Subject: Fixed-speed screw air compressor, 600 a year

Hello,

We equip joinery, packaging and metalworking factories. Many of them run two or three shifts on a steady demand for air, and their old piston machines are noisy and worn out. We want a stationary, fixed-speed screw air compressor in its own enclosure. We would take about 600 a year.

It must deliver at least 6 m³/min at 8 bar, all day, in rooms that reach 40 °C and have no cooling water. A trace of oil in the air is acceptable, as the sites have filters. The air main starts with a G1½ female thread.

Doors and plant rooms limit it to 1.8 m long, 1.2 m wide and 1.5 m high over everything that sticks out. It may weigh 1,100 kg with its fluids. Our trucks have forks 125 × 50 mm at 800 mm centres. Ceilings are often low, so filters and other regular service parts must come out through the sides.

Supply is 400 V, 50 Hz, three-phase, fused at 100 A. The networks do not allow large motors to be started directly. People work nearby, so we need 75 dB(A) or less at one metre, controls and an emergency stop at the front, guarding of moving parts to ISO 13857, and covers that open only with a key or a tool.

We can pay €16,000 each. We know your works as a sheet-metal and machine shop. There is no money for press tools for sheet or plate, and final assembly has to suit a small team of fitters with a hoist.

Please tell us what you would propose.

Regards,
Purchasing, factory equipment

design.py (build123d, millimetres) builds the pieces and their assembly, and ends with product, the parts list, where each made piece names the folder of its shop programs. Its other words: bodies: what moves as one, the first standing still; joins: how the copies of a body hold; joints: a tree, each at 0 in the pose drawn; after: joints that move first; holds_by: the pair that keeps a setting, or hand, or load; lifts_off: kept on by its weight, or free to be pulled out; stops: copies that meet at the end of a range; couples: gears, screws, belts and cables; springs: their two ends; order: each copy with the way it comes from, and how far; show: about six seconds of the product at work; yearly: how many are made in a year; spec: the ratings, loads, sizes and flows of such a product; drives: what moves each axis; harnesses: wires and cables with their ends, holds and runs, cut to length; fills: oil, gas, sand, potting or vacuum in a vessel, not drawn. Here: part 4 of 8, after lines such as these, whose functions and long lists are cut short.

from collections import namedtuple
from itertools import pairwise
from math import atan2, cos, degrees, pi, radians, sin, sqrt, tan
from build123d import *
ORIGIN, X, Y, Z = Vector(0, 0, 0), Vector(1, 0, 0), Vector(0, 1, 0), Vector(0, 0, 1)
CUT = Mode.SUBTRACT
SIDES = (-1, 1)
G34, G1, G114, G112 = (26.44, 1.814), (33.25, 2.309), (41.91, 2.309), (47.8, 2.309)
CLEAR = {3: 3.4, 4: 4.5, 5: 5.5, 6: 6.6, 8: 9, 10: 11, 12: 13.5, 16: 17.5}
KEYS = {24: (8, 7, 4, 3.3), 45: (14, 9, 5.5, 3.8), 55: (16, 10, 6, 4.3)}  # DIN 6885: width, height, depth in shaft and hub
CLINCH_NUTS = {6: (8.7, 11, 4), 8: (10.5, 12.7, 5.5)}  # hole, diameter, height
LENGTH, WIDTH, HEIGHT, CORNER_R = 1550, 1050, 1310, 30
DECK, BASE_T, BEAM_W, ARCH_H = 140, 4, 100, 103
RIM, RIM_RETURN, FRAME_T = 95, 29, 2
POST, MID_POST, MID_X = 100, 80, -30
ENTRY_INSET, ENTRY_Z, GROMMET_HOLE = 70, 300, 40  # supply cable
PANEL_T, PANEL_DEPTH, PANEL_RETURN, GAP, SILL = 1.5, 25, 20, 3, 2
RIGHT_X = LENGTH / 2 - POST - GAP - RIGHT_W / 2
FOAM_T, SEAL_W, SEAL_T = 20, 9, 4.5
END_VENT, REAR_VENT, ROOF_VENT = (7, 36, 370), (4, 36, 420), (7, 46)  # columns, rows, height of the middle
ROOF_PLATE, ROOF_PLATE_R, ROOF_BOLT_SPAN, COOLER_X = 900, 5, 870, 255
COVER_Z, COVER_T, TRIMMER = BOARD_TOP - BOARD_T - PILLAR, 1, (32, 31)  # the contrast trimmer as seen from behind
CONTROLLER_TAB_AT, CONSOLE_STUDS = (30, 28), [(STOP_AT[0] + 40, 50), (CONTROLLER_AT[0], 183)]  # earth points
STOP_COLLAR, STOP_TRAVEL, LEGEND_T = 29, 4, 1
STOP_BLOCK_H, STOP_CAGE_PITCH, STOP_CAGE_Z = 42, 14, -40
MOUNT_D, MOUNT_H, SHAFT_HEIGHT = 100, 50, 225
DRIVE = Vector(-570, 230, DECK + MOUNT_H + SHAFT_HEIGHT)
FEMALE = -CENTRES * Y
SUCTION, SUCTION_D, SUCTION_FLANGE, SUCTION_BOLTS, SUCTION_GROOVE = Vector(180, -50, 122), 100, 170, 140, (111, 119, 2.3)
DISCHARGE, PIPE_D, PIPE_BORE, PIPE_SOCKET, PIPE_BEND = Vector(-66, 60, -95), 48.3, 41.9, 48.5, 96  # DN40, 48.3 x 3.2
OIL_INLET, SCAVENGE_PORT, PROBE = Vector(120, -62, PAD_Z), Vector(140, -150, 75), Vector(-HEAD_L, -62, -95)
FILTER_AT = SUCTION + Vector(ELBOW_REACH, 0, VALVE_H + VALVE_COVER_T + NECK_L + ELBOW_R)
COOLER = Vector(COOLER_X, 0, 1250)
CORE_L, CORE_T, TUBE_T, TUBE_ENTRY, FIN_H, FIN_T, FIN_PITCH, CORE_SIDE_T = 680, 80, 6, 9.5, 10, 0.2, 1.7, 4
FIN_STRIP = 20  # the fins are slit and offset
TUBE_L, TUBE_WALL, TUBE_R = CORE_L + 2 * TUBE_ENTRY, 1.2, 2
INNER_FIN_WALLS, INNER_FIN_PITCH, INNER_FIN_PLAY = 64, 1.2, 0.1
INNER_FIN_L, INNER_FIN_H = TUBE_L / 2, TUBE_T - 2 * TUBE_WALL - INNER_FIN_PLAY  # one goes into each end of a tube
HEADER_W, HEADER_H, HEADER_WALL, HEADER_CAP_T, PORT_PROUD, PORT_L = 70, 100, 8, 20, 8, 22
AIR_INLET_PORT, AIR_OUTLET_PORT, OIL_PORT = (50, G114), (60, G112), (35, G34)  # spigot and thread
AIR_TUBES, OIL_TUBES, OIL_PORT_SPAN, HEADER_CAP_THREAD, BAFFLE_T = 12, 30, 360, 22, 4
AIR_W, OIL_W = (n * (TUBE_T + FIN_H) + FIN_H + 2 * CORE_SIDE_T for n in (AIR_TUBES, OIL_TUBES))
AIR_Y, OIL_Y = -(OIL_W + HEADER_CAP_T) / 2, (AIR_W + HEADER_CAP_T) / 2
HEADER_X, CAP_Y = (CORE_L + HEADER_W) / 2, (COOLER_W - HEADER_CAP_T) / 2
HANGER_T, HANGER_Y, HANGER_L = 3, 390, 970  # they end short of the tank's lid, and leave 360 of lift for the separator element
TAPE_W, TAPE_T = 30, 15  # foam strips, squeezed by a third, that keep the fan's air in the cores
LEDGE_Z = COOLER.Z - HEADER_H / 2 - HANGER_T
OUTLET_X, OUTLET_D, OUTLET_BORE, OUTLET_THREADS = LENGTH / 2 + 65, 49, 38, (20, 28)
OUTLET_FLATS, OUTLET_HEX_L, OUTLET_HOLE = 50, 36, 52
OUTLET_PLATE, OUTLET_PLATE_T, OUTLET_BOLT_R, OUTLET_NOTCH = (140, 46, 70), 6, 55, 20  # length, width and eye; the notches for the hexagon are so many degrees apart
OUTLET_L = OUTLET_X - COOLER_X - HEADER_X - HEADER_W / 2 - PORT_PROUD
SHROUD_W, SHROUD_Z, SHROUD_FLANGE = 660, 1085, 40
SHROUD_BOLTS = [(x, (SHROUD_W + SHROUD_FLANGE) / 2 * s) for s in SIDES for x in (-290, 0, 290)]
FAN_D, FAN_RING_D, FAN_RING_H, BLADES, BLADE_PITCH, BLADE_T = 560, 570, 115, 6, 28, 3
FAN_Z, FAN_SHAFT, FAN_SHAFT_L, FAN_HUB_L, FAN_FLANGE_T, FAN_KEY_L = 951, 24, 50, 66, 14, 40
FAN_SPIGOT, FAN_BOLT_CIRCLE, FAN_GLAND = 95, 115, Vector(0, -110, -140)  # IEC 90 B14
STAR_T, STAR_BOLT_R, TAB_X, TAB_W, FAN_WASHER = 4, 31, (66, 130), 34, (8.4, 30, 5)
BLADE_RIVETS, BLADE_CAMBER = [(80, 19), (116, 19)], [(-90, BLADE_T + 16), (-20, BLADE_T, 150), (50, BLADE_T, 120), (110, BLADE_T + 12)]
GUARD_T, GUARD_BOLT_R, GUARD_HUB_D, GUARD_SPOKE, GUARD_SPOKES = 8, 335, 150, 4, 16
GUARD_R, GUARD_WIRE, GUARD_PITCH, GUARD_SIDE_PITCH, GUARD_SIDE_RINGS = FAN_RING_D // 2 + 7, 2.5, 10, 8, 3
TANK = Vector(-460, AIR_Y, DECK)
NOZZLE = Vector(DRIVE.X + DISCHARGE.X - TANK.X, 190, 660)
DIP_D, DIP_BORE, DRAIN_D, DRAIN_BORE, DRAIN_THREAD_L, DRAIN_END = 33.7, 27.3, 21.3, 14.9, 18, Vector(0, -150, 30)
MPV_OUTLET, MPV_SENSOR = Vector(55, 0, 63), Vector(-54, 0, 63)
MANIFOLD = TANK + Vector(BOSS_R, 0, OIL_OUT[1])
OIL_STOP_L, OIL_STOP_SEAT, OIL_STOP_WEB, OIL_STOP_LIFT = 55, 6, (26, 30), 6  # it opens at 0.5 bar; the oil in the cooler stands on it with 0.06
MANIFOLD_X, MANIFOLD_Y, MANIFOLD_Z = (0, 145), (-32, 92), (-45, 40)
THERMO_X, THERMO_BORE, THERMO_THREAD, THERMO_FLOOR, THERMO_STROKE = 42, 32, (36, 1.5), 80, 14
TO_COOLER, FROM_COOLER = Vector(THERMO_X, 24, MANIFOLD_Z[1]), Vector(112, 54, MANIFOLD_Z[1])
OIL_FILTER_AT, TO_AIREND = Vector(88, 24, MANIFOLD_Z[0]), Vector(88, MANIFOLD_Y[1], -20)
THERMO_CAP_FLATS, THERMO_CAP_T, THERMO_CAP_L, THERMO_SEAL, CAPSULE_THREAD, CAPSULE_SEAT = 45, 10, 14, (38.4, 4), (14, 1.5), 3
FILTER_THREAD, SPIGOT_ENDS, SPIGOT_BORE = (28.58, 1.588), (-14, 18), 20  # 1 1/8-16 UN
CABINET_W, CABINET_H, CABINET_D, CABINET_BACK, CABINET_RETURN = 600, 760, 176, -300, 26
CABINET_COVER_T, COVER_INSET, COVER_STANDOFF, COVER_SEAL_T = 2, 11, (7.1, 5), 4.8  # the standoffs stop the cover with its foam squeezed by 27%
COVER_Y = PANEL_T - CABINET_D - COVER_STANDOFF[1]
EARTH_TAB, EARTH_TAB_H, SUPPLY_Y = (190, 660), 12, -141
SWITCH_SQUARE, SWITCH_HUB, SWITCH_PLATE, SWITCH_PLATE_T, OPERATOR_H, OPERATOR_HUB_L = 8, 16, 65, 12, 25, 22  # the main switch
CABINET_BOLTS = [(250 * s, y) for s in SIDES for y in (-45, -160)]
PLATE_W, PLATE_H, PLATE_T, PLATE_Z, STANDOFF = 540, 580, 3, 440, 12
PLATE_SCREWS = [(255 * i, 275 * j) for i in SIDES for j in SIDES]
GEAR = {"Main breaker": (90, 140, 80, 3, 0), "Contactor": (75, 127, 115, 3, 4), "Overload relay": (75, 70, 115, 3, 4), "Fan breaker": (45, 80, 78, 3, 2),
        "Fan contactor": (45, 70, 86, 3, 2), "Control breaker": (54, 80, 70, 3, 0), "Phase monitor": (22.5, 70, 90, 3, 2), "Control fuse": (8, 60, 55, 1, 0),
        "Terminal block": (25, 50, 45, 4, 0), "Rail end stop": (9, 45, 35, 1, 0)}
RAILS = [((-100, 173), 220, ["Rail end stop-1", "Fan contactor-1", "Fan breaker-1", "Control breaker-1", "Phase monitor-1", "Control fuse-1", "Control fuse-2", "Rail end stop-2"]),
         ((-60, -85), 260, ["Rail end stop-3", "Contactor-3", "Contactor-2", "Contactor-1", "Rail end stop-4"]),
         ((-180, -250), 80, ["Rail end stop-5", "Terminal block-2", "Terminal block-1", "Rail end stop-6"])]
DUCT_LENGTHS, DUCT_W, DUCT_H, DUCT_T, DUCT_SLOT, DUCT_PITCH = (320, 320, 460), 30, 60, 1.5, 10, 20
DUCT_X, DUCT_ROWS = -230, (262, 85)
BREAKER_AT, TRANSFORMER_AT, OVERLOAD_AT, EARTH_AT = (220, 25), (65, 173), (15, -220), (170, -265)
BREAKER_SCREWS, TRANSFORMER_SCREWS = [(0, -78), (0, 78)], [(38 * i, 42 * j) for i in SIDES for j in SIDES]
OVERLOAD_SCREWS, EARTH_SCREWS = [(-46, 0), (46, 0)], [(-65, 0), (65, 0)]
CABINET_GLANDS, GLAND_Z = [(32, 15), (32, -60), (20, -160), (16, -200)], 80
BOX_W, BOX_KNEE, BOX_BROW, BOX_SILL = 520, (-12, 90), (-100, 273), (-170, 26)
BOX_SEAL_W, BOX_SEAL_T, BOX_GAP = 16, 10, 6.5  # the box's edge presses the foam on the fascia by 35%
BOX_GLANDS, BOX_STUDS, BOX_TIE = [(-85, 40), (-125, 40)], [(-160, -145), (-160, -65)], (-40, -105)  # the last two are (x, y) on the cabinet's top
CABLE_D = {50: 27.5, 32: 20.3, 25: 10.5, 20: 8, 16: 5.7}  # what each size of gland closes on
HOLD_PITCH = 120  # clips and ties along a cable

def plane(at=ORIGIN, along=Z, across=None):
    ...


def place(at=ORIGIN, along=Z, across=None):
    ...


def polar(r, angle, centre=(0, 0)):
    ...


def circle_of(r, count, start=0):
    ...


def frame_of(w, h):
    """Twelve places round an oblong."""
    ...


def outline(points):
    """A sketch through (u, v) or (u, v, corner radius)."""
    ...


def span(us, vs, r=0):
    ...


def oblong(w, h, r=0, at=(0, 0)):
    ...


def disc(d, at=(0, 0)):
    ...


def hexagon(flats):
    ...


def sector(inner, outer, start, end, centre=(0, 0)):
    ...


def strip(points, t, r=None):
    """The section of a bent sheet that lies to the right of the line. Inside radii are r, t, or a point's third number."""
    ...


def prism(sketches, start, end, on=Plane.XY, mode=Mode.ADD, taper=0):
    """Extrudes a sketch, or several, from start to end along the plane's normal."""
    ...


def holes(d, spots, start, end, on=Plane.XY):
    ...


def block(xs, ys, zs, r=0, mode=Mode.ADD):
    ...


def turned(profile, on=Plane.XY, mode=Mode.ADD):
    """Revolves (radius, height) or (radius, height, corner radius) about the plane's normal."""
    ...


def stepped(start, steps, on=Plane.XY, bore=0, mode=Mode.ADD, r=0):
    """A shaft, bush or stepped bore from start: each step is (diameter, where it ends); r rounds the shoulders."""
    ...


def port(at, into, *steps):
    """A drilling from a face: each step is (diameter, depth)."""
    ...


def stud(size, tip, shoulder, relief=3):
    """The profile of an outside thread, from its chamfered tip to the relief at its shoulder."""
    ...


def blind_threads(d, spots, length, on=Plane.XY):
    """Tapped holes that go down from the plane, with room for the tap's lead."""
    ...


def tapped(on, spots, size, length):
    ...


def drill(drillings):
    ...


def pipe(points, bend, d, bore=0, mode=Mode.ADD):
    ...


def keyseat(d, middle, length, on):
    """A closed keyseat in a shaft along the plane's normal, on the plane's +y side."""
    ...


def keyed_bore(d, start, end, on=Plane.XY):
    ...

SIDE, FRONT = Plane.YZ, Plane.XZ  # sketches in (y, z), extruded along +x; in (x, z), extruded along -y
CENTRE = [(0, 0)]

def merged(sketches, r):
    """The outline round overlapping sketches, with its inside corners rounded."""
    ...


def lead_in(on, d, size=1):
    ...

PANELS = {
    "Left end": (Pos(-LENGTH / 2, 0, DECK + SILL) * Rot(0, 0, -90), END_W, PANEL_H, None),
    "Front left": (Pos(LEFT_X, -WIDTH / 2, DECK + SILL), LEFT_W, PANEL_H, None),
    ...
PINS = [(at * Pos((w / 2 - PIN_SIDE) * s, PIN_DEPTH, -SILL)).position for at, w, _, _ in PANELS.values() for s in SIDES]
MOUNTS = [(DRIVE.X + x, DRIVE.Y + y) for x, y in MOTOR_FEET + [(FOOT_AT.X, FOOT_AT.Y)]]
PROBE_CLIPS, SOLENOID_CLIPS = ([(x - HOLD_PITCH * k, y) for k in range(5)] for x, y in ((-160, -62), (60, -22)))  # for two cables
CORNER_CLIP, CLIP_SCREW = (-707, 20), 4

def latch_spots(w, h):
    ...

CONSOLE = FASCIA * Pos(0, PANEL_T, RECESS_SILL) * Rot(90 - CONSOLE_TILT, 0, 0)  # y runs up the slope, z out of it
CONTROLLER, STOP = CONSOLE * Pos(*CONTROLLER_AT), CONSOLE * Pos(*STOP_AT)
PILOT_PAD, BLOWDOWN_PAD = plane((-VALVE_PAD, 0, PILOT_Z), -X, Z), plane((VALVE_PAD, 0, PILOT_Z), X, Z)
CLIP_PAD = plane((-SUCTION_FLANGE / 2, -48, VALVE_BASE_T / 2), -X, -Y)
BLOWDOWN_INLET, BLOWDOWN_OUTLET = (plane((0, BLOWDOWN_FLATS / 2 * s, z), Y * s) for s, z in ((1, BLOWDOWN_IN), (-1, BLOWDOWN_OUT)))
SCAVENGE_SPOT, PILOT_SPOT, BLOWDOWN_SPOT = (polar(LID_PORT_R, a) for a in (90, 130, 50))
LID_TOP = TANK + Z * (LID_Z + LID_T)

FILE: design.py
def make_thermostat_cap():
    """Its O-ring lies in the thread's relief; the wax capsule screws into its end."""
    with BuildPart() as cap:
        turned([(0, -THERMO_CAP_L), *stud(THERMO_THREAD, -THERMO_CAP_L, 0, THERMO_SEAL[1]), (0, 0)])
        prism(hexagon(THERMO_CAP_FLATS), 0, THERMO_CAP_T)
        drill([tapped(plane(-Z * THERMO_CAP_L, -Z), CENTRE, CAPSULE_THREAD, THERMO_CAP_L)])
    return cap.part


def make_wax_capsule():
    with BuildPart() as capsule:
        stepped(0, [(CAPSULE_THREAD[0], 30), (9, 40)])
        prism(hexagon(17), THERMO_CAP_L - CAPSULE_SEAT, THERMO_CAP_L - CAPSULE_SEAT + 4)
        holes(5.05, CENTRE, 10, 40)
    return capsule.part


def make_filter_spigot():
    r, bore, (low, high) = FILTER_THREAD[0] / 2, SPIGOT_BORE / 2, SPIGOT_ENDS
    with BuildPart() as spigot:
        turned([(bore, low), (r, low, -1), (r, high, -1), (bore, high)])
    return spigot.part


def make_oil_filter():
    with BuildPart() as can:
        turned([(0, 3), (46.5, 3), (46.5, 0), (52, 0), (52, 3), (55, 3), (55, 10), (54, 10), (54, 260, 14), (0, 260)])
        port(ORIGIN, Z, (FILTER_THREAD[0], 20), (36, 240))
        holes(8, circle_of(34, 8), 3, 20)
        stepped(20, [(106, 240)], bore=60, mode=CUT)
    return can.part


def make_oil_stop_valve():
    """It shuts the injection line at standstill, so that tank and cooler cannot drain into the rotors. Its spring is left out"""
    with BuildPart() as valve:
        prism(disc(G34[0]), -15, 0)
        prism(hexagon(36), 0, OIL_STOP_L)
        stepped(-15, [(16, OIL_STOP_SEAT), (26, OIL_STOP_WEB[0]), (6.05, OIL_STOP_WEB[1]), (24, OIL_STOP_L - 17), (G34[0], OIL_STOP_L)], mode=CUT)
        holes(7, circle_of(8, 5), *OIL_STOP_WEB)
    return valve.part


def make_oil_stop_poppet():
    with BuildPart() as poppet:
        stepped(OIL_STOP_SEAT, [(20, OIL_STOP_SEAT + 4), (8, OIL_STOP_WEB[0] - OIL_STOP_LIFT), (6, OIL_STOP_WEB[1] + 1)])
    return poppet.part


def make_hose(points, bend, size, d, bore, flats):
    """A hose with a crimped swivel stud at each end; the points run from one port's face to the other's."""
    points, ferrule = [Vector(p) for p in points], 48
    ends = [plane(a, (b - a).normalized()) for a, b in (points[:2], points[:-3:-1])]
    with BuildPart() as hose:
        for end in ends:
            prism(hexagon(flats), 0, 14, end)
            stepped(-15, [(size[0], 0), (d + 4, ferrule)], end)
            holes(bore - 1, CENTRE, -15, ferrule, end)
        pipe([ends[0].offset(ferrule).origin, *points[1:-1], ends[1].offset(ferrule).origin], bend, d, bore)
    return hose.part


AIR_IN, OIL_IN, OIL_BACK = (COOLER + Vector(-HEADER_X, y, -HEADER_H / 2 - PORT_PROUD) for y in (AIR_Y, OIL_Y + OIL_PORT_SPAN / 2, OIL_Y - OIL_PORT_SPAN / 2))
AIR_OUT = COOLER + Vector(HEADER_X + HEADER_W / 2 + PORT_PROUD, AIR_Y, 0)
OIL_HOSE, AIR_HOSE = (70, G34, 27, 19, 32), (130, G114, 44, 33, 50)  # bend radius, thread, outside, bore, spanner
HOSE_HIGH, HOSE_LOW, HOSE_LANE, INJECTION_LANE = 1040, 170, -40, 10
OIL_STOP = plane(MANIFOLD + TO_AIREND, Y)
HOSES = {
    "Air hose": ([LID_TOP + MPV_OUTLET, (AIR_IN.X, AIR_IN.Y, LID_TOP.Z + MPV_OUTLET.Z), AIR_IN], *AIR_HOSE),
    "Hot oil hose": ([MANIFOLD + TO_COOLER, MANIFOLD + TO_COOLER + Z * 140, (MANIFOLD.X + TO_COOLER.X, HOSE_LANE, HOSE_HIGH), (OIL_IN.X, OIL_IN.Y, HOSE_HIGH), OIL_IN], *OIL_HOSE),
    "Cool oil hose": ([MANIFOLD + FROM_COOLER, MANIFOLD + FROM_COOLER + Z * 140, OIL_BACK - Z * 140, OIL_BACK], *OIL_HOSE),
    "Injection hose": ([OIL_STOP.offset(OIL_STOP_L).origin, (OIL_STOP.origin.X, INJECTION_LANE, OIL_STOP.origin.Z), (OIL_STOP.origin.X, INJECTION_LANE, HOSE_LOW),
                        (MOUNTS[4][0], MOUNTS[4][1] - MOUNT_D - 20, HOSE_LOW), (DRIVE.X + OIL_INLET.X, DRIVE.Y + OIL_INLET.Y, HOSE_LOW), DRIVE + OIL_INLET], *OIL_HOSE),
}


# ======== Cooler and fan


def rows(count, middle=0):
    return [middle + (TUBE_T + FIN_H) * (k - (count - 1) / 2) for k in range(count)]


FIN_WALLS = round(CORE_L / (2 * FIN_PITCH))  # two fins to a row
FIN_STARTS = [CORE_L / 4 * s - (FIN_WALLS - 1) * FIN_PITCH / 2 for s in SIDES]
INNER_FIN_STARTS = [Vector(x, -INNER_FIN_H / 2, -(INNER_FIN_WALLS - 1) * INNER_FIN_PITCH / 2) for x in (-INNER_FIN_L, 0)]
GUARD_BOLTS = circle_of(GUARD_BOLT_R, 4, 45)
FAN_MOTOR_BOLTS = circle_of(FAN_BOLT_CIRCLE / 2, 4, 45)
STAR_BOLTS = circle_of(STAR_BOLT_R, 3, 30)
TAB = Pos(0, 0, -STAR_T) * Rot(-BLADE_PITCH, 0, 0) * Pos(0, 0, 2 * STAR_T)  # the top of a bent tab of the fan's star


def make_cooler_tube():
    """A flat extrusion."""
    with BuildPart() as tube:
        prism(oblong(TUBE_T, CORE_T, TUBE_R), -TUBE_L / 2, TUBE_L / 2, SIDE)
        prism(oblong(TUBE_T - 2 * TUBE_WALL, CORE_T - 2 * TUBE_WALL, TUBE_R - TUBE_WALL), -TUBE_L / 2, TUBE_L / 2, SIDE, CUT)
    return tube.part

def folds(walls, pitch, high):
    """A folded strip: where it starts and ends, and the corners of its upper and lower side."""
    half, crests = FIN_T / 2, (high - FIN_T / 2, FIN_T / 2)
    sides = [[(pitch * k - side * (-1) ** k, crests[(k + n) % 2] + side) for k in range(walls) for n in (1, 0)] for side in (half, -half)]
    return -half, pitch * (walls - 1) + half, sides


def make_inner_fin():
    """Brazed to both walls of its tube, it leads the heat into them and ties them against the pressure."""
    start, end, (upper, lower) = folds(INNER_FIN_WALLS, INNER_FIN_PITCH, INNER_FIN_H)
    with BuildPart() as fin:
        prism(outline([(start, 0), *upper[1:-1], (end, 0), *lower[::-1]]), -INNER_FIN_L, 0, FRONT)
    return fin.part


def make_cooler_fin():
    start, end, sides = folds(FIN_WALLS, FIN_PITCH, FIN_H)
    plain = outline([(start, 0), *sides[0][1:-1], (end, 0), *sides[1][::-1]])
    upper, lower = ([(x + FIN_PITCH / 2, z) for x, z in side[:-2]] for side in sides)
    offset = outline([(start, 0), (start, FIN_T), *upper, (end, FIN_H), (end, FIN_H - FIN_T), *lower[::-1]])
    with BuildPart() as fin:
        prism([Pos(0, 0, -FIN_STRIP * k) * (offset if k % 2 else plain) for k in range(CORE_T // FIN_STRIP)], -FIN_STRIP, 0, FRONT)
    return fin.part


def make_core_side():
    with BuildPart() as side:
        prism(oblong(CORE_L, CORE_T), -CORE_SIDE_T / 2, CORE_SIDE_T / 2, FRONT)
    return side.part


def make_cooler_seal(length):
    with BuildPart() as seal:
        prism(oblong(length, TAPE_W), 0, TAPE_T)
    return seal.part


def tube_slot(at=(0, 0)):
    return oblong(TUBE_T + 0.1, CORE_T + 0.1, 2.05, at)


def make_header(tubes, length, below=(), behind=()):
    """A box section along y, slotted toward +x; ports are (diameter, y)."""
    with BuildPart() as header:
        prism(oblong(HEADER_W, HEADER_H), -length / 2, length / 2, FRONT)
        prism(oblong(HEADER_W - 2 * HEADER_WALL, HEADER_H - 2 * HEADER_WALL), -length / 2, length / 2, FRONT, CUT)
        prism([tube_slot((y, 0)) for y in rows(tubes)], 0, HEADER_W / 2, SIDE, CUT)
        for d, y in below:
            holes(d, [(0, y)], -HEADER_H / 2, 0)
        for d, y in behind:
            holes(d, [(y, 0)], -HEADER_W / 2, 0, SIDE)
    return header.part


def make_air_inlet_header():
    return make_header(AIR_TUBES, AIR_W, below=[(AIR_INLET_PORT[0], 0)])


def make_air_outlet_header():
    return make_header(AIR_TUBES, AIR_W, behind=[(AIR_OUTLET_PORT[0], 0)])


def make_oil_port_header():
    return make_header(OIL_TUBES, OIL_W, below=[(OIL_PORT[0], OIL_PORT_SPAN / 2 * s) for s in SIDES])


def make_oil_turn_header():
    return make_header(OIL_TUBES, OIL_W)


def make_header_baffle():
    with BuildPart() as baffle:
        prism(oblong(HEADER_W - 2 * HEADER_WALL - 0.1, HEADER_H - 2 * HEADER_WALL - 0.1), -BAFFLE_T / 2, BAFFLE_T / 2, FRONT)
    return baffle.part


def make_header_cap():
    """Tapped below for the hanger's bolt, and above for a lifting eye."""
    with BuildPart() as cap:
        prism(oblong(HEADER_W, HEADER_H), -HEADER_CAP_T / 2, HEADER_CAP_T / 2, FRONT)
        for s in SIDES:
            blind_threads(8, CENTRE, HEADER_CAP_THREAD, plane(Z * (HEADER_H / 2 * s), Z * s))
    return cap.part


def make_cooler_port(d, size):
    r, bore = d / 2, size[0] / 2
    with BuildPart() as boss:
        turned([(bore, -PORT_L), (r, -PORT_L, -1), (r, -PORT_PROUD), (r + 4.5, -PORT_PROUD), (r + 4.5, 0, -0.5), (bore, 0, -0.3)])
    return boss.part


def make_outlet_pipe():
    """G1 1/2 at both ends. Its hexagon lies in the outlet plate, and stands out of it for a spanner."""
    shoulder = OUTLET_L - OUTLET_THREADS[1]
    with BuildPart() as tube:
        turned([(0, -OUTLET_THREADS[0]), *stud(G112, -OUTLET_THREADS[0], 0, 4.2), (OUTLET_D / 2, 0), (OUTLET_D / 2, shoulder), *stud(G112, OUTLET_L, shoulder, 4.2)[::-1], (0, OUTLET_L)])
        prism(hexagon(OUTLET_FLATS), shoulder - OUTLET_HEX_L, shoulder)
        holes(OUTLET_BORE, CENTRE, -OUTLET_THREADS[0], OUTLET_L)
    return tube.part


def make_outlet_plate():
    """It leads the torque and the weight of the air main into the roof. Notches and slots let it go over the hexagon wherever that has come tight."""
    (length, width, eye), swing, half = OUTLET_PLATE, OUTLET_NOTCH / 2, CLEAR[12] / 2
    with BuildPart() as plate:
        prism(merged([oblong(length, width, 12), disc(eye)], 10), 0, OUTLET_PLATE_T)
        for turn in range(0, 60, OUTLET_NOTCH):
            prism(Rot(0, 0, turn) * hexagon(OUTLET_FLATS + 0.3), 0, OUTLET_PLATE_T, mode=CUT)
        for turn in (0, 180):
            prism(sector(OUTLET_BOLT_R - half, OUTLET_BOLT_R + half, turn - swing, turn + swing), 0, OUTLET_PLATE_T, mode=CUT)
            holes(CLEAR[12], [polar(OUTLET_BOLT_R, turn + swing * s) for s in SIDES], 0, OUTLET_PLATE_T)
    return plate.part


def make_fan_shroud():
    high, half_x, half_y = LEDGE_Z - SHROUD_Z, CORE_L / 2, SHROUD_W / 2
    with BuildPart() as shroud:
        wall = [(half_y + SHROUD_FLANGE, high - FRAME_T), (half_y, high - FRAME_T), (half_y, 0)]
        prism(strip(wall + [(-u, v) for u, v in wall[::-1]], FRAME_T), 2 * FRAME_T - half_x, half_x - 2 * FRAME_T, SIDE)
        prism(strip([(half_x, high), (half_x, 0), (-half_x, 0), (-half_x, high)], FRAME_T), 2 * FRAME_T - half_y, half_y - 2 * FRAME_T, FRONT)
        holes(FAN_RING_D, CENTRE, 0, FRAME_T)
        holes(CLINCH_NUTS[8][0], GUARD_BOLTS, 0, FRAME_T)
        holes(CLEAR[6], SHROUD_BOLTS, high - FRAME_T, high)
    return shroud.part


def make_fan_ring():
    with BuildPart() as ring:
        stepped(-FAN_RING_H, [(FAN_RING_D + 2 * FRAME_T, 0)], bore=FAN_RING_D)
    return ring.part


def make_fan_guard():
    """A wire basket whose four arms carry the motor; its side reaches up round the fan ring. The wires are square"""
    high, knee, brim = SHROUD_Z - FAN_Z, FAN_RING_D / 2 + 20, GUARD_SIDE_RINGS * GUARD_SIDE_PITCH
    rings = [(r, 0) for r in range(GUARD_R, GUARD_HUB_D // 2, -GUARD_PITCH)] + [(GUARD_R, z) for z in range(brim, 0, -GUARD_SIDE_PITCH)]
    spoke = strip([(70, 2 + GUARD_SPOKE), (GUARD_R + 1, 2 + GUARD_SPOKE, 2), (GUARD_R + 1, brim + GUARD_WIRE + 1)], GUARD_SPOKE)
    with BuildPart() as guard:
        stepped(0, [(GUARD_HUB_D, GUARD_T)], bore=FAN_SPIGOT + 0.1)
        for x, y in GUARD_BOLTS:
            arm = Plane(ORIGIN, x_dir=(x, y, 0), z_dir=(y, -x, 0))
            prism(strip([(70, 14), (knee, 14, 10), (knee, high)], 12), -4, 4, arm)
            prism(span((knee - 4, GUARD_BOLT_R + 14), (high - 4, high)), -14, 14, arm)
        for k, (x, y) in enumerate(circle_of(1, GUARD_SPOKES, 45)):
            if k % (GUARD_SPOKES // len(GUARD_BOLTS)):
                prism(spoke, -GUARD_SPOKE / 2, GUARD_SPOKE / 2, Plane(ORIGIN, x_dir=(x, y, 0), z_dir=(y, -x, 0)))
        for r, z in rings:
            stepped(z, [(2 * r + GUARD_WIRE, z + GUARD_WIRE)], bore=2 * r - GUARD_WIRE)
        holes(CLEAR[8], FAN_MOTOR_BOLTS, 0, GUARD_T)
        holes(CLEAR[8], GUARD_BOLTS, high - 4, high)
    return guard.part


def make_fan_motor_case():
    """IEC 90S B14, shaft up; z = 0 is the flange face."""
    with BuildPart() as case:
        turned([(0, -3), (35, -3), (35, 3), (FAN_SPIGOT / 2, 3), (FAN_SPIGOT / 2, 0), (70, 0), (70, -22), (76, -30), (76, -185), (88, -185), (88, -260, 20), (0, -260)])
        prism([Rot(0, 0, a) * span((74, 87), (-1.5, 1.5)) for a in range(-45, 226, 15)], -186, -35)
        block((-48, 48), (-135, -60), (-140, -45), 8)  # terminal box
        stepped(0, [(24, 22)], plane(FAN_GLAND, -Z), bore=CABLE_D[20])
        holes(8, FAN_MOTOR_BOLTS, -15, 0)
        holes(30.1, CENTRE, -180, 0)
    return case.part


def make_fan_motor_shaft():
    with BuildPart() as shaft:
        stepped(-179.9, [(30, 0), (FAN_SHAFT, FAN_SHAFT_L)])
        keyseat(FAN_SHAFT, FAN_SHAFT_L / 2, FAN_KEY_L, Plane.XY)
        holes(8, CENTRE, FAN_SHAFT_L - 19, FAN_SHAFT_L)
    return shaft.part


def make_fan_hub():
    r, neck = FAN_SHAFT / 2, FAN_HUB_L - FAN_FLANGE_T
    with BuildPart() as hub:
        turned([(r, 0, -1), (24, 0, -1), (24, neck, 3), (39, neck, -1), (39, FAN_HUB_L, -1), (r, FAN_HUB_L)])
        keyed_bore(FAN_SHAFT, 0, FAN_HUB_L)
        holes(6, STAR_BOLTS, neck, FAN_HUB_L)
    return hub.part


def make_fan_star():
    """Each arm has a tab that is bent down to the blades' pitch."""
    with BuildPart() as star:
        prism(disc(110), 0, STAR_T)
        for k in range(BLADES):
            turn = Rot(0, 0, 360 * k / BLADES)
            prism(span((0, TAB_X[1]), (-22, 0)), 0, STAR_T, Plane(turn))
            prism(sector(STAR_T, 2 * STAR_T, 90 - BLADE_PITCH, 90, (0, -STAR_T)), *TAB_X, Plane(turn * SIDE.location))
            prism(span(TAB_X, (0, TAB_W)), -STAR_T, 0, Plane(turn * TAB))
            holes(5.1, BLADE_RIVETS, -STAR_T, 0, Plane(turn * TAB))
        holes(CLEAR[8], CENTRE, 0, STAR_T)
        holes(CLEAR[6], STAR_BOLTS, 0, STAR_T)
    return star.part


def make_fan_blade():
    """Flat where it is riveted, cambered toward both edges."""
    tip = FAN_D / 2
    with BuildPart() as blade:
        prism(strip(BLADE_CAMBER, BLADE_T), TAB_X[0], tip, SIDE)
        plan = [(TAB_X[0], -12, 6), (tip - 10, -80, 14), (tip + 2, 5, 270), (tip - 14, 95, 14), (TAB_X[0], 40, 6)]
        prism(outline(plan), -1, 30, mode=Mode.INTERSECT)
        holes(5.1, BLADE_RIVETS, 0, BLADE_T)
    return blade.part


# ======== Electrical cabinet


def shifted(spots, by):
    return [(x + by[0], y + by[1]) for x, y in spots]


def sizes_of(copy):
    return GEAR[copy.rsplit("-", 1)[0]]


def packed(middle, copies):
    widths = [sizes_of(copy)[0] for copy in copies]
    return {copy: (middle[0] - sum(widths) / 2 + sum(widths[:k]) + widths[k] / 2, middle[1]) for k, copy in enumerate(copies)}


def rail_screws(length):
    return [((length / 2 - 15) * s, 0) for s in SIDES]


CABINET = Pos(RIGHT_X, CABINET_BACK, DECK)
PLATE = CABINET * place((0, -STANDOFF - PLATE_T, PLATE_Z), -Y)  # z = 0 is the plate's front
COVER_SCREWS = shifted(frame_of(CABINET_W - 2 * COVER_INSET, CABINET_H - 2 * COVER_INSET), (0, CABINET_H / 2))
COVER_SEALS = (CABINET_W - 2 * (CABINET_RETURN - 1), CABINET_H - 2 * (CABINET_RETURN - 1 - SEAL_W))  # lengths of the level and the upright strips
BOX_FRONT = PANEL_T + BOX_GAP - WIDTH / 2 - CABINET_BACK
BOX_MOUTH = (BOX_W - PANEL_T, BOX_BROW[1] - BOX_SILL[1])  # from the middle of one sheet to the middle of the other
BOX_SEALS = (BOX_MOUTH[0] - BOX_SEAL_W, BOX_MOUTH[1] + BOX_SEAL_W)
BREAKER_DEPTH, SWITCH_Z, SWITCH_PEG = GEAR["Main breaker"][2], CABINET_COVER_T - COVER_Y - STANDOFF - PLATE_T, (0, 20)
SUPPLY_HOLE, CONTROL_HOLE = (SUPPLY_Y, ENTRY_Z - DECK), (DUCT_X, -STANDOFF - PLATE_T - DUCT_H / 2)
DECK_STUD, CABINET_STUD = (192, -100), (150, -110)
RAIL_H, RAIL_T, GEAR_FOOT_T = 7.5, 1, 5
CAGES, CAGE_DEPTH = (0.42, 0.58), 3  # each pole takes two wires, at these shares of the depth
STEP_L, STEP_H, SMALL_PITCH, SMALL_Z = 9, 22, 8, 16  # the step that holds the small terminals
EARTH_L, EARTH_W, EARTH_WAYS, LUG_T = 150, 20, [(22 * k, 0) for k in range(-2, 3)], 2
WINDING_PITCH, WINDING_ROW, WINDING_Z = 10, 20, 92  # the transformer's terminals
TIE_H, CLIP_REACH, CLIP_BAND, PLATE_TIE = 5, 12, 9, (95, -110)
GEAR_AT = {"Main breaker-1": BREAKER_AT, "Overload relay-1": OVERLOAD_AT, **{copy: at for middle, _, copies in RAILS for copy, at in packed(middle, copies).items()}}
DUCTS = [Pos(DUCT_X + (DUCT_W + length) / 2, row) for row, length in zip(DUCT_ROWS, DUCT_LENGTHS)] + [Pos(DUCT_X, DUCT_ROWS[0] + (DUCT_W - DUCT_LENGTHS[2]) / 2) * Rot(0, 0, 90)]
DUCT_EXITS = [[GEAR_AT[copy] for copy in RAILS[0][2][1:-1]] + [TRANSFORMER_AT],
              [GEAR_AT[copy] for _, _, copies in RAILS[:2] for copy in copies[1:-1]] + [TRANSFORMER_AT, PLATE_TIE], [(0, row) for row in DUCT_ROWS]]
RAIL_HOLES = [spot for middle, length, _ in RAILS for spot in shifted(rail_screws(length), middle)]
DUCT_HOLES = [tuple((at * Pos(*spot)).position)[:2] for at, length in zip(DUCTS, DUCT_LENGTHS) for spot in rail_screws(length)]
GEAR_HOLES = shifted(BREAKER_SCREWS, BREAKER_AT) + shifted(TRANSFORMER_SCREWS, TRANSFORMER_AT) + shifted(OVERLOAD_SCREWS, OVERLOAD_AT) + shifted(EARTH_SCREWS, EARTH_AT)


def make_cabinet():
    """A box whose sides turn in, for the cover's seal."""
    half, t, front, lip = CABINET_W / 2, PANEL_T, -CABINET_D, CABINET_RETURN
    with BuildPart() as cabinet:
        prism(strip([(front + t, CABINET_H), (0, CABINET_H), (0, 0), (front + t, 0)], t), 2 * t - half, half - 2 * t, SIDE)
        prism(strip([(lip - half, front), (-half, front), (-half, 0), (half, 0), (half, front), (half - lip, front)], t), 2 * t, CABINET_H - 2 * t)
        holes(COVER_STANDOFF[0], COVER_SCREWS, CABINET_D - t, CABINET_D, FRONT)
        holes(CLEAR[8], CABINET_BOLTS, 0, t)
        holes(GROMMET_HOLE, [DECK_STUD], 0, t)
        holes(CLINCH_NUTS[6][0], [(x, PLATE_Z + z) for x, z in PLATE_SCREWS], 0, t, FRONT)
        prism([disc(d + 0.5, (x, GLAND_Z)) for d, x in CABINET_GLANDS], 0, t, FRONT, CUT)
        holes(50.5, [SUPPLY_HOLE], half - t, half, SIDE)
        holes(25.5, [CONTROL_HOLE], CABINET_H - t, CABINET_H)
    return cabinet.part


def make_cabinet_rim():
    """It is welded in between the sides' returns, above and below, and ground flush with them."""
    half = CABINET_W / 2 - CABINET_RETURN
    with BuildPart() as rim:
        block((-half, half), (0, CABINET_RETURN), (0, PANEL_T))
        holes(COVER_STANDOFF[0], COVER_SCREWS, 0, PANEL_T)
    return rim.part


def make_cabinet_cover():
    switch = (BREAKER_AT[0], PLATE_Z + BREAKER_AT[1])
    with BuildPart() as cover:
        prism(oblong(CABINET_W - 4, CABINET_H - 4, 6, (0, CABINET_H / 2)), 0, CABINET_COVER_T)
        holes(CLEAR[5], COVER_SCREWS, 0, CABINET_COVER_T)
        holes(22.5, [switch], 0, CABINET_COVER_T)  # IEC 60947-5-1, 22 mm device
        holes(3.2, shifted([SWITCH_PEG], switch), 0, CABINET_COVER_T)
    return cover.part


def make_cover_seal(length):
    with BuildPart() as seal:
        prism(oblong(length, SEAL_W), -COVER_SEAL_T, 0)
    return seal.part


def make_console_box():
    """Back and top; the slope leaves the fan its air. All seams of the box are welded shut."""
    with BuildPart() as box:
        prism(strip([(BOX_FRONT, BOX_BROW[1]), BOX_BROW, BOX_KNEE, (BOX_KNEE[0], 0)], PANEL_T), PANEL_T - BOX_W / 2, BOX_W / 2 - PANEL_T, SIDE)
    return box.part


def make_box_sill():
    """It reaches over the cabinet's cover to the fascia."""
    with BuildPart() as sill:
        prism(strip([(BOX_SILL[0], 0), BOX_SILL, (BOX_FRONT, BOX_SILL[1])][::-1], PANEL_T), PANEL_T - BOX_W / 2, BOX_W / 2 - PANEL_T, SIDE)
    return sill.part


def make_box_side(glands=()):
    step, shelf = (v - PANEL_T for v in BOX_SILL)
    with BuildPart() as side:
        prism(outline([(BOX_KNEE[0], 0), (*BOX_KNEE, 2 * PANEL_T), (*BOX_BROW, 2 * PANEL_T), (BOX_FRONT, BOX_BROW[1]), (BOX_FRONT, shelf), (step, shelf, PANEL_T), (step, 0)]), 0, PANEL_T)
        if glands:
            holes(16.5, glands, 0, PANEL_T)
    return side.part


def make_box_seal(length):
    with BuildPart() as seal:
        prism(oblong(length, BOX_SEAL_W), -BOX_SEAL_T, 0)
    return seal.part


def make_mounting_plate():
    with BuildPart() as plate:
        prism(oblong(PLATE_W, PLATE_H, 5), -PLATE_T, 0)
        holes(CLEAR[6], PLATE_SCREWS + shifted(EARTH_WAYS, EARTH_AT), -PLATE_T, 0)
        holes(5, RAIL_HOLES + DUCT_HOLES + GEAR_HOLES, -PLATE_T, 0)
    return plate.part


def make_din_rail(length):
    """EN 60715, 35 x 7.5."""
    half = [(17.5, RAIL_H - RAIL_T), (13.5, RAIL_H - RAIL_T), (13.5, 0)]
    with BuildPart() as rail:
        prism(strip(half + [(-u, v) for u, v in half[::-1]], RAIL_T, 0.5), -length / 2, length / 2, SIDE)
        holes(CLEAR[5], rail_screws(length), 0, RAIL_T)
    return rail.part


def make_duct(k):
    """Its fingers are broken out where bundles leave it."""
    length = DUCT_LENGTHS[k]
    with BuildPart() as duct:
        prism(oblong(length, DUCT_W), 0, DUCT_H)
        prism(oblong(length, DUCT_W - 2 * DUCT_T), DUCT_T, DUCT_H, mode=CUT)
        prism([oblong(length, 1, at=(0, DUCT_W / 2 * s)) for s in SIDES], DUCT_H - 4, DUCT_H - 2, mode=CUT)
        prism([oblong(DUCT_SLOT, DUCT_W, at=(x, 0)) for x in spaced(length // DUCT_PITCH - 1, DUCT_PITCH)], 8, DUCT_H, mode=CUT)
        exits = [Plane(DUCTS[k]).to_local_coords(Vector(spot)) for spot in DUCT_EXITS[k]]
        broken = [(x, s) for x in spaced(length // DUCT_PITCH, DUCT_PITCH) for s in SIDES if any(abs(x - p.X) < 12 and p.Y * s > 0 for p in exits)]
        prism([oblong(DUCT_PITCH - 2, 6, at=(x, DUCT_W / 2 * s)) for x, s in broken], 8, DUCT_H, mode=CUT)
        holes(CLEAR[5], rail_screws(length), 0, DUCT_T)
    return duct.part


def make_duct_cover(length):
    w = DUCT_W / 2
    half = [(w, 0), (w, -2), (w - 0.5, -2), (w, -4), (w + 1, -4), (w + 1, DUCT_T)]
    with BuildPart() as cover:
        prism(outline(half + [(-u, v) for u, v in half[::-1]]), 2 - length / 2, length / 2 - 2, SIDE)
    return cover.part


def spaced(count, pitch):
    return [pitch * (k - (count - 1) / 2) for k in range(count)]


def cages(across, size, y, z, top):
    """A row of mouths in the face at y, with their clamping screws."""
    inward = -1 if y > 0 else 1
    prism([oblong(size, size, at=(x, z)) for x in across], -y, -y - CAGE_DEPTH * inward, FRONT, CUT)
    holes(0.7 * size, [(x, y + 0.6 * size * inward) for x in across], top - 2, top)


def switch_case(name, base=0, side=1):
    """A stepped case with power terminals at both ends, and the small terminals on a low step at one side."""
    w, h, depth, poles, small = GEAR[name]
    prism(oblong(w, h, 1), base, 0.7 * depth)
    prism(oblong(w, 0.55 * h, 1), base, depth)
    for s in SIDES:
        for share in CAGES:
            cages(spaced(poles, w / poles), min(0.7 * w / poles, 0.14 * depth, 13), h / 2 * s, share * depth, 0.7 * depth)
    if small:
        prism(oblong(small * SMALL_PITCH + 4, 2 * STEP_L, 1, (0, h / 2 * side)), base, STEP_H)
        cages(spaced(small, SMALL_PITCH), 5, (h / 2 + STEP_L) * side, SMALL_Z, STEP_H)


def make_rail_device(name):
    """A contactor, breaker, relay or terminal whose foot clips round the rail."""
    w, _, depth, _, _ = GEAR[name]
    with BuildPart() as device:
        switch_case(name, base=4.5)
        if "breaker" in name:
            prism(oblong(0.6 * w, 10, 2), depth, depth + 9)
        if "contactor" in name.lower():
            prism(oblong(28, 12, 1, (0, 10)), depth, depth + 12)  # the RC suppressor across its coil
        prism(oblong(w, 33.8), 0, RAIL_H, mode=CUT)
        prism(oblong(w, 35), RAIL_H - RAIL_T, RAIL_H, mode=CUT)
    return device.part


def make_plate_device(name, screws):
    """Switchgear that is screwed to the plate."""
    with BuildPart() as device:
        switch_case(name, side=-1)
        prism(oblong(2 * screws[1][0] + 16, 2 * screws[1][1] + 16, 3), 0, GEAR_FOOT_T)
        holes(CLEAR[5], screws, 0, GEAR_FOOT_T)
    return device.part


def make_overload_relay():
    depth = GEAR["Overload relay"][2]
    with BuildPart() as relay:
        add(make_plate_device("Overload relay", OVERLOAD_SCREWS))
        prism(oblong(16, 22, 3), depth, depth + 14)  # reset button
    return relay.part


def make_main_breaker():
    with BuildPart() as breaker:
        add(make_plate_device("Main breaker", BREAKER_SCREWS))
        prism(oblong(70, 70, 4), BREAKER_DEPTH, BREAKER_DEPTH + OPERATOR_H)  # rotary operator
        stepped(BREAKER_DEPTH, [(SWITCH_HUB + 0.1, BREAKER_DEPTH + OPERATOR_HUB_L), (1.5 * SWITCH_SQUARE, BREAKER_DEPTH + OPERATOR_H)], mode=CUT)
    return breaker.part


def make_breaker_shaft():
    with BuildPart() as shaft:
        prism(disc(SWITCH_HUB), BREAKER_DEPTH, BREAKER_DEPTH + OPERATOR_HUB_L)
        prism(oblong(SWITCH_SQUARE, SWITCH_SQUARE), BREAKER_DEPTH, SWITCH_Z + SWITCH_PLATE_T - 4)
    return shaft.part


def make_switch_plate():
    with BuildPart() as plate:
        prism(oblong(SWITCH_PLATE, SWITCH_PLATE, 6), 0, SWITCH_PLATE_T)
        prism(disc(22), -SWITCH_PLATE_T, 0)
        prism(disc(3, SWITCH_PEG), -CABINET_COVER_T, 0)
        holes(SWITCH_HUB + 0.1, CENTRE, -SWITCH_PLATE_T, SWITCH_PLATE_T)
    return plate.part


def make_switch_handle():
    with BuildPart() as handle:
        stepped(-SWITCH_PLATE_T, [(SWITCH_HUB, SWITCH_PLATE_T), (52, SWITCH_PLATE_T + 4)])
        prism(oblong(70, 14, 5), SWITCH_PLATE_T + 2, SWITCH_PLATE_T + 22)
        holes(8, [(24, SWITCH_PLATE_T + 13)], -7, 7, FRONT)  # for a padlock
        prism(oblong(SWITCH_SQUARE + 0.1, SWITCH_SQUARE + 0.1), -SWITCH_PLATE_T, SWITCH_PLATE_T, mode=CUT)
        lead_in(plane(-Z * SWITCH_PLATE_T, -Z), SWITCH_SQUARE + 2, 2)
    return handle.part


def make_transformer():
    with BuildPart() as transformer:
        prism(oblong(96, 100, 4), 0, GEAR_FOOT_T)
        prism(oblong(96, 42), 0, WINDING_Z - 8)
        prism(oblong(60, 76, 12), 20, 68)
        for s, ways in zip(SIDES, (4, 2)):
            block((-25, 25), ((WINDING_ROW - 12) * s, WINDING_ROW * s), (WINDING_Z - 8, WINDING_Z + 8))
            cages(spaced(ways, WINDING_PITCH), 6, WINDING_ROW * s, WINDING_Z, WINDING_Z + 8)
        holes(CLEAR[5], TRANSFORMER_SCREWS, 0, GEAR_FOOT_T)
    return transformer.part


def make_earth_bar():
    with BuildPart() as bar:
        prism(oblong(EARTH_L, EARTH_W), 0, GEAR_FOOT_T)
        holes(CLEAR[5], EARTH_SCREWS, 0, GEAR_FOOT_T)
        holes(6, EARTH_WAYS, 0, GEAR_FOOT_T)
    return bar.part


def make_earth_stud():
    """A weld stud whose collar is the lug's bare seat."""
    with BuildPart() as stud:
        stepped(0, [(13, 3), (6, 16)])
    return stud.part


def make_earth_tab():
    """A weld stud with a blade 6.3 x 0.8, DIN 46244."""
    with BuildPart() as tab:
        prism(disc(8), 0, 2)
        prism(oblong(6.3, 0.8), 0, EARTH_TAB_H)
    return tab.part


def make_tie_mount():
    """The cable lies along x; the tie passes under the bridge."""
    with BuildPart() as mount:
        prism(oblong(19, 19, 2), 0, 1.5)
        prism(oblong(9, 7, 1), 0, TIE_H)
        prism(oblong(5, 7), 1.5, TIE_H - 1.5, mode=CUT)
    return mount.part


def make_cable_clip():
    """DIN 3016, rubber lined; the cable lies along x."""
    r, half = CABLE_D[16] / 2, CLIP_BAND / 2
    with BuildPart() as clip:
        prism(span((-half, half), (-half, CLIP_REACH), 2), 0, 1.5)
        stepped(-half, [(2 * r + 4, half)], plane((0, CLIP_REACH, r + 2), X), bore=2 * r)
        holes(CLEAR[CLIP_SCREW], CENTRE, 0, 1.5)
    return clip.part


# ======== Where the pieces stand


def on(frame, points=CENTRE, z=0, down=False):
    """Places on a plane or location; down turns the piece over."""
    frame = frame.location if isinstance(frame, Plane) else frame
    return [frame * Pos(u, v, z) * Rot(180 * down, 0, 0) for u, v in points]


def ahead(at, reach):
    return Plane(at).offset(reach).origin


def each(piece, places):
    return [at * piece for at in places]


def numbered(name, lanes):
    """The copies of each lane, with their places."""
    spots = [(lane, at) for lane, places in lanes.items() for at in places]
    return {lane: {f"{name}-{k}": at for k, (own, at) in enumerate(spots, 1) if own == lane} for lane in lanes}


SET, VESSEL, LID, FAN = Pos(DRIVE), Pos(TANK), Pos(LID_TOP), Pos(COOLER_X, 0, FAN_Z)
MALE_AXIS, FEMALE_AXIS = place(DRIVE, X), place(DRIVE + FEMALE, X)
VALVE, FILTER, STAR = SET * Pos(SUCTION), SET * Pos(FILTER_AT), FAN * Pos(0, 0, FAN_HUB_L)
SHROUD, TOP = Pos(COOLER_X, 0, SHROUD_Z), Pos(COOLER_X, 0, HEIGHT)
PIN_PLACES = [Pos(p) * Rot(0, 0, 90 * (abs(p.Y) < WIDTH / 2 - POST)) for p in PINS]
HOOD = PANELS["Rear left"][0] * Pos(0, PANEL_T, REAR_VENT[2])
BLOWDOWN = VALVE * BLOWDOWN_PAD.location
PILOT_FITTINGS = [LID * Pos(*PILOT_SPOT), VALVE * PILOT_PAD.location * place((0, -15, 11), -Y)]
BLOWDOWN_FITTINGS = [LID * Pos(*BLOWDOWN_SPOT), BLOWDOWN * BLOWDOWN_INLET.location]
THERMOSTAT = place(MANIFOLD + X * THERMO_X, Y)
PIPE_ENDS = [place(DRIVE + DISCHARGE, Y), place(TANK + NOZZLE, Y)]
DRAIN = Pos(TANK + DRAIN_END - Y * 14) * Rot(0, 0, 90)
TABS = [STAR * Rot(0, 0, 360 * k / BLADES) * TAB for k in range(BLADES)]
ENTRY, SUPPLY = place((LENGTH / 2, ENTRY_INSET - WIDTH / 2, ENTRY_Z), X), CABINET * place((CABINET_W / 2, *SUPPLY_HOLE), X)
LATCHES = [at * place((x, 0, z), -Y) for at, w, h, _ in PANELS.values() for x, z in latch_spots(w, h)]
GLANDS = {d: [CABINET * place((x, 0, GLAND_Z), Y) for size, x in CABINET_GLANDS if size == d] for d in (32, 20, 16)}
BOX = CABINET * Pos(0, 0, CABINET_H)
BOX_LID = BOX * place((0, BOX_FRONT - BOX_GAP, (BOX_BROW[1] + BOX_SILL[1] - PANEL_T) / 2), -Y)  # on the fascia's back
SENSOR_GLANDS = [BOX * place((-BOX_W / 2, *spot), -X) for spot in BOX_GLANDS]
EARTH_STUDS = [CABINET * Pos(*DECK_STUD), CABINET * Pos(*CABINET_STUD, PANEL_T), *on(CONSOLE, CONSOLE_STUDS[:1], -PANEL_T, True), BOX * Pos(220, -90),
               CABINET * place((CABINET_W / 2 - PANEL_T, -150, EARTH_TAB[1]), -X), *on(BOX, BOX_STUDS), *on(CONSOLE, CONSOLE_STUDS[1:], -PANEL_T, True)]
CONTROLLER_TAB = on(CONTROLLER, [CONTROLLER_TAB_AT], COVER_Z - COVER_T, True)[0]
CABINET_COVER, MAIN_SWITCH, LOOM_GLAND = CABINET * place(Y * COVER_Y, -Y), PLATE * Pos(*BREAKER_AT, SWITCH_Z), CABINET * Pos(*CONTROL_HOLE, CABINET_H)
COVER_TAB, COVER_MIDDLE = on(CABINET_COVER, [EARTH_TAB], down=True)[0], CABINET_COVER * Pos(0, CABINET_H / 2)
OUTLET_WALL = place((LENGTH / 2, AIR_OUT.Y, AIR_OUT.Z), X)
# Clips and tie mounts by lane, in the order in which the cable meets them
CLIPS = numbered("Cable clip", {"probe": on(Plane.XY, PROBE_CLIPS, DECK), "corner": [place((*CORNER_CLIP, DECK), across=Y)], "solenoid": on(Plane.XY, SOLENOID_CLIPS, DECK),
                                "valve": [VALVE * CLIP_PAD.location]})
TIES = numbered("Tie mount", {
    "console": on(CONTROLLER, [(48, -40), (-48, -40)], COVER_Z - COVER_T, True),
    "plate": [PLATE * Pos(*PLATE_TIE) * Rot(0, 0, 90)],
    "top": [BOX * Pos(BOX_TIE[0] - HOLD_PITCH * k, BOX_TIE[1]) for k in range(2)],
    "back": [CABINET * place((dict(CABINET_GLANDS)[20], 0, 185 + HOLD_PITCH * k), Y, Z) for k in range(4)],
    "riser": [CABINET * place((-270, 0, 690 - HOLD_PITCH * k), Y, Z) for k in range(5)],
    "roof": [place((-40 - HOLD_PITCH * k, 60 - WIDTH / 2, HEIGHT - FRAME_T), -Z, -X) for k in range(6)],
})
TIE_HOSTS = {"console": "Controller cover-1", "plate": "Mounting plate-1", "top": "Cabinet-1", "back": "Cabinet-1", "riser": "Cabinet-1", "roof": "Roof-1"}
CABLE_CLIPS, TIE_MOUNTS = ([at for lane in lanes.values() for at in lane.values()] for lanes in (CLIPS, TIES))
CORES = ((AIR_TUBES, AIR_W, AIR_Y), (OIL_TUBES, OIL_W, OIL_Y))
CORE_SEALS = [Pos(COOLER_X, (HANGER_Y - HANGER_T - TAPE_W / 2) * s, LEDGE_Z + HANGER_T) for s in SIDES] + [Pos(COOLER + Vector(0, AIR_Y + OIL_Y, CORE_T / 2 - TAPE_T))]
CAPSULE_Y = MANIFOLD_Y[0] + CAPSULE_SEAT


def panel_at(name, depth=0):
    return PANELS[name][0] * Pos(0, depth, 0)


def seals_at(high):
    return [at * Pos((w / 2 - PANEL_RETURN / 2 - 1) * s, PANEL_DEPTH, 0) for at, w, h, _ in PANELS.values() if h == high for s in SIDES]


def key_at(shaft, x, top=0):
    return SET * Pos(x, 0, shaft / 2 - KEYS[shaft][2] + top)


def gear_at(name):
    return on(PLATE, [at for copy, at in sorted(GEAR_AT.items()) if copy.startswith(name)])


# ======== Wiring


PHASE_COLOURS, EARTH = ("brown", "black", "grey"), "green-yellow"
EARTH_CORE, GLAND_V, LOOM_W = ("PE", 4, EARTH, 0), GLAND_Z - PLATE_Z, 18
GRIP_AT, STRIP_AT = 8, 25  # a gland grips so far outside the wall, and the jacket ends so far inside

EARTH_LOOP = [(41, 55), (70, 55), (70, 0)]  # inside the wall, and above the gland
ON_BENCH, WIRED, PLUGGED = "Earth bolt-1", "Cool oil hose-1", "Fascia screw-1"  # the steps after which the harnesses go in
DUCT_COPIES = ["Upper duct-1", "Lower duct-1", "Upright duct-1"]


def on_plate(u, v, w):
    return (PLATE * Pos(u, v, w)).position


def behind_console(x, y, depth):
    return (CONTROLLER * Pos(x, y, -depth)).position


def in_box(x, y, z):
    return (BOX * Pos(x, y, z)).position


def ferrules(copy, at, out, pitch, row=X):
    return {"on": copy, "by": "ferrule", "at": at - out * CAGE_DEPTH, "out": out, "row": row, "pitch": pitch}


def poles(copy, side, cage=0):
    """A device's power terminals; side is 1 above and -1 below."""
    (u, v), (w, h, depth, count, _) = GEAR_AT[copy], sizes_of(copy)
    return ferrules(copy, on_plate(u, v + h / 2 * side, CAGES[cage] * depth), Z * side, w / count)


def small_terminals(copy, side=1):
    u, v = GEAR_AT[copy]
    return ferrules(copy, on_plate(u, v + (sizes_of(copy)[1] / 2 + STEP_L) * side, SMALL_Z), Z * side, SMALL_PITCH)


def winding(side):
    return ferrules("Control transformer-1", on_plate(TRANSFORMER_AT[0], TRANSFORMER_AT[1] + WINDING_ROW * side, WINDING_Z), Z * side, WINDING_PITCH)


def earth_way(k):
    return {"on": "Earth bar-1", "by": "ring M6", "at": on_plate(*shifted(EARTH_WAYS, EARTH_AT)[k], GEAR_FOOT_T), "out": -Z, "row": -Y}


def earth_stud(k, out):
    seat = Plane(EARTH_STUDS[k - 1]).offset(3)
    return {"on": f"Earth stud-{k}", "by": "ring M6", "at": seat.origin, "out": out, "row": seat.z_dir}


def in_gland(copy, at):
    return {"by": copy, "at": Plane(at).offset(GRIP_AT).origin, "along": Plane(at).z_dir}


def clipped(lane):
    return {f"{lane}{k}": {"by": copy, "at": (at * Pos(0, CLIP_REACH, CABLE_D[16] / 2 + 2)).position, "along": Plane(at).x_dir} for k, (copy, at) in enumerate(CLIPS[lane].items(), 1)}


def tied(lane, d):
    return {f"{lane}{k}": {"tie": copy, "at": ahead(at, TIE_H + d / 2), "along": Plane(at).x_dir} for k, (copy, at) in enumerate(TIES[lane].items(), 1)}


def lane_run(lane):
    """A run from the first hold of a lane to its last."""
    return [step for k in range(len((CLIPS | TIES)[lane])) for step in (HOLD_PITCH, f"{lane}{k + 1}")][1:]


def stripped(gland):
    return {"by": "strip", "at": Plane(gland).offset(-STRIP_AT).origin, "along": Plane(gland).z_dir}


def stop_terminals(side):
    return ferrules("Stop contacts-1", (STOP * Pos(0, STOP_BLOCK_H / 2 * side, LEGEND_T + STOP_CAGE_Z)).position, Plane(STOP).y_dir * side, STOP_CAGE_PITCH)


def dressed(start, *onward, duct=None, cover=None):
    """A run that is bent by hand; a tuple is a point over the mounting plate."""
    words = {"via": [start, 0, *(on_plate(*p) if isinstance(p, tuple) else p for p in onward)], "dressed": True, "in": duct, "cover": cover}
    return {word: value for word, value in words.items() if value}


def cores(nets, amps, colours=PHASE_COLOURS):
    """Net, pin, colour and current of each live core."""
    return [(net, k, colour, amps) for k, (net, colour) in enumerate(zip(nets.split(), colours), 1)]


def wires(conductors, start, end, size):
    return [[net, f"{start}.{pin}", f"{end}.{pin}", f"{size} mm2 {colour}", amps] for net, pin, colour, amps in conductors]


def cable(kind, gland, conductors, end):
    return {"kind": f"{kind} cable", "d": CABLE_D[gland], "from": "jacket", "to": end, "cores": [[net, str(pin), str(pin), *rest] for net, pin, *rest in conductors + [EARTH_CORE]]}


def link(name, conductors, size, start, end, *points, after=ON_BENCH, duct=None):
    return {"name": name, "after": after, "ends": {"a": start, "b": end}, "runs": [dressed("a", *points, "b", duct=duct)], "wires": wires(conductors, "a", "b", size)}
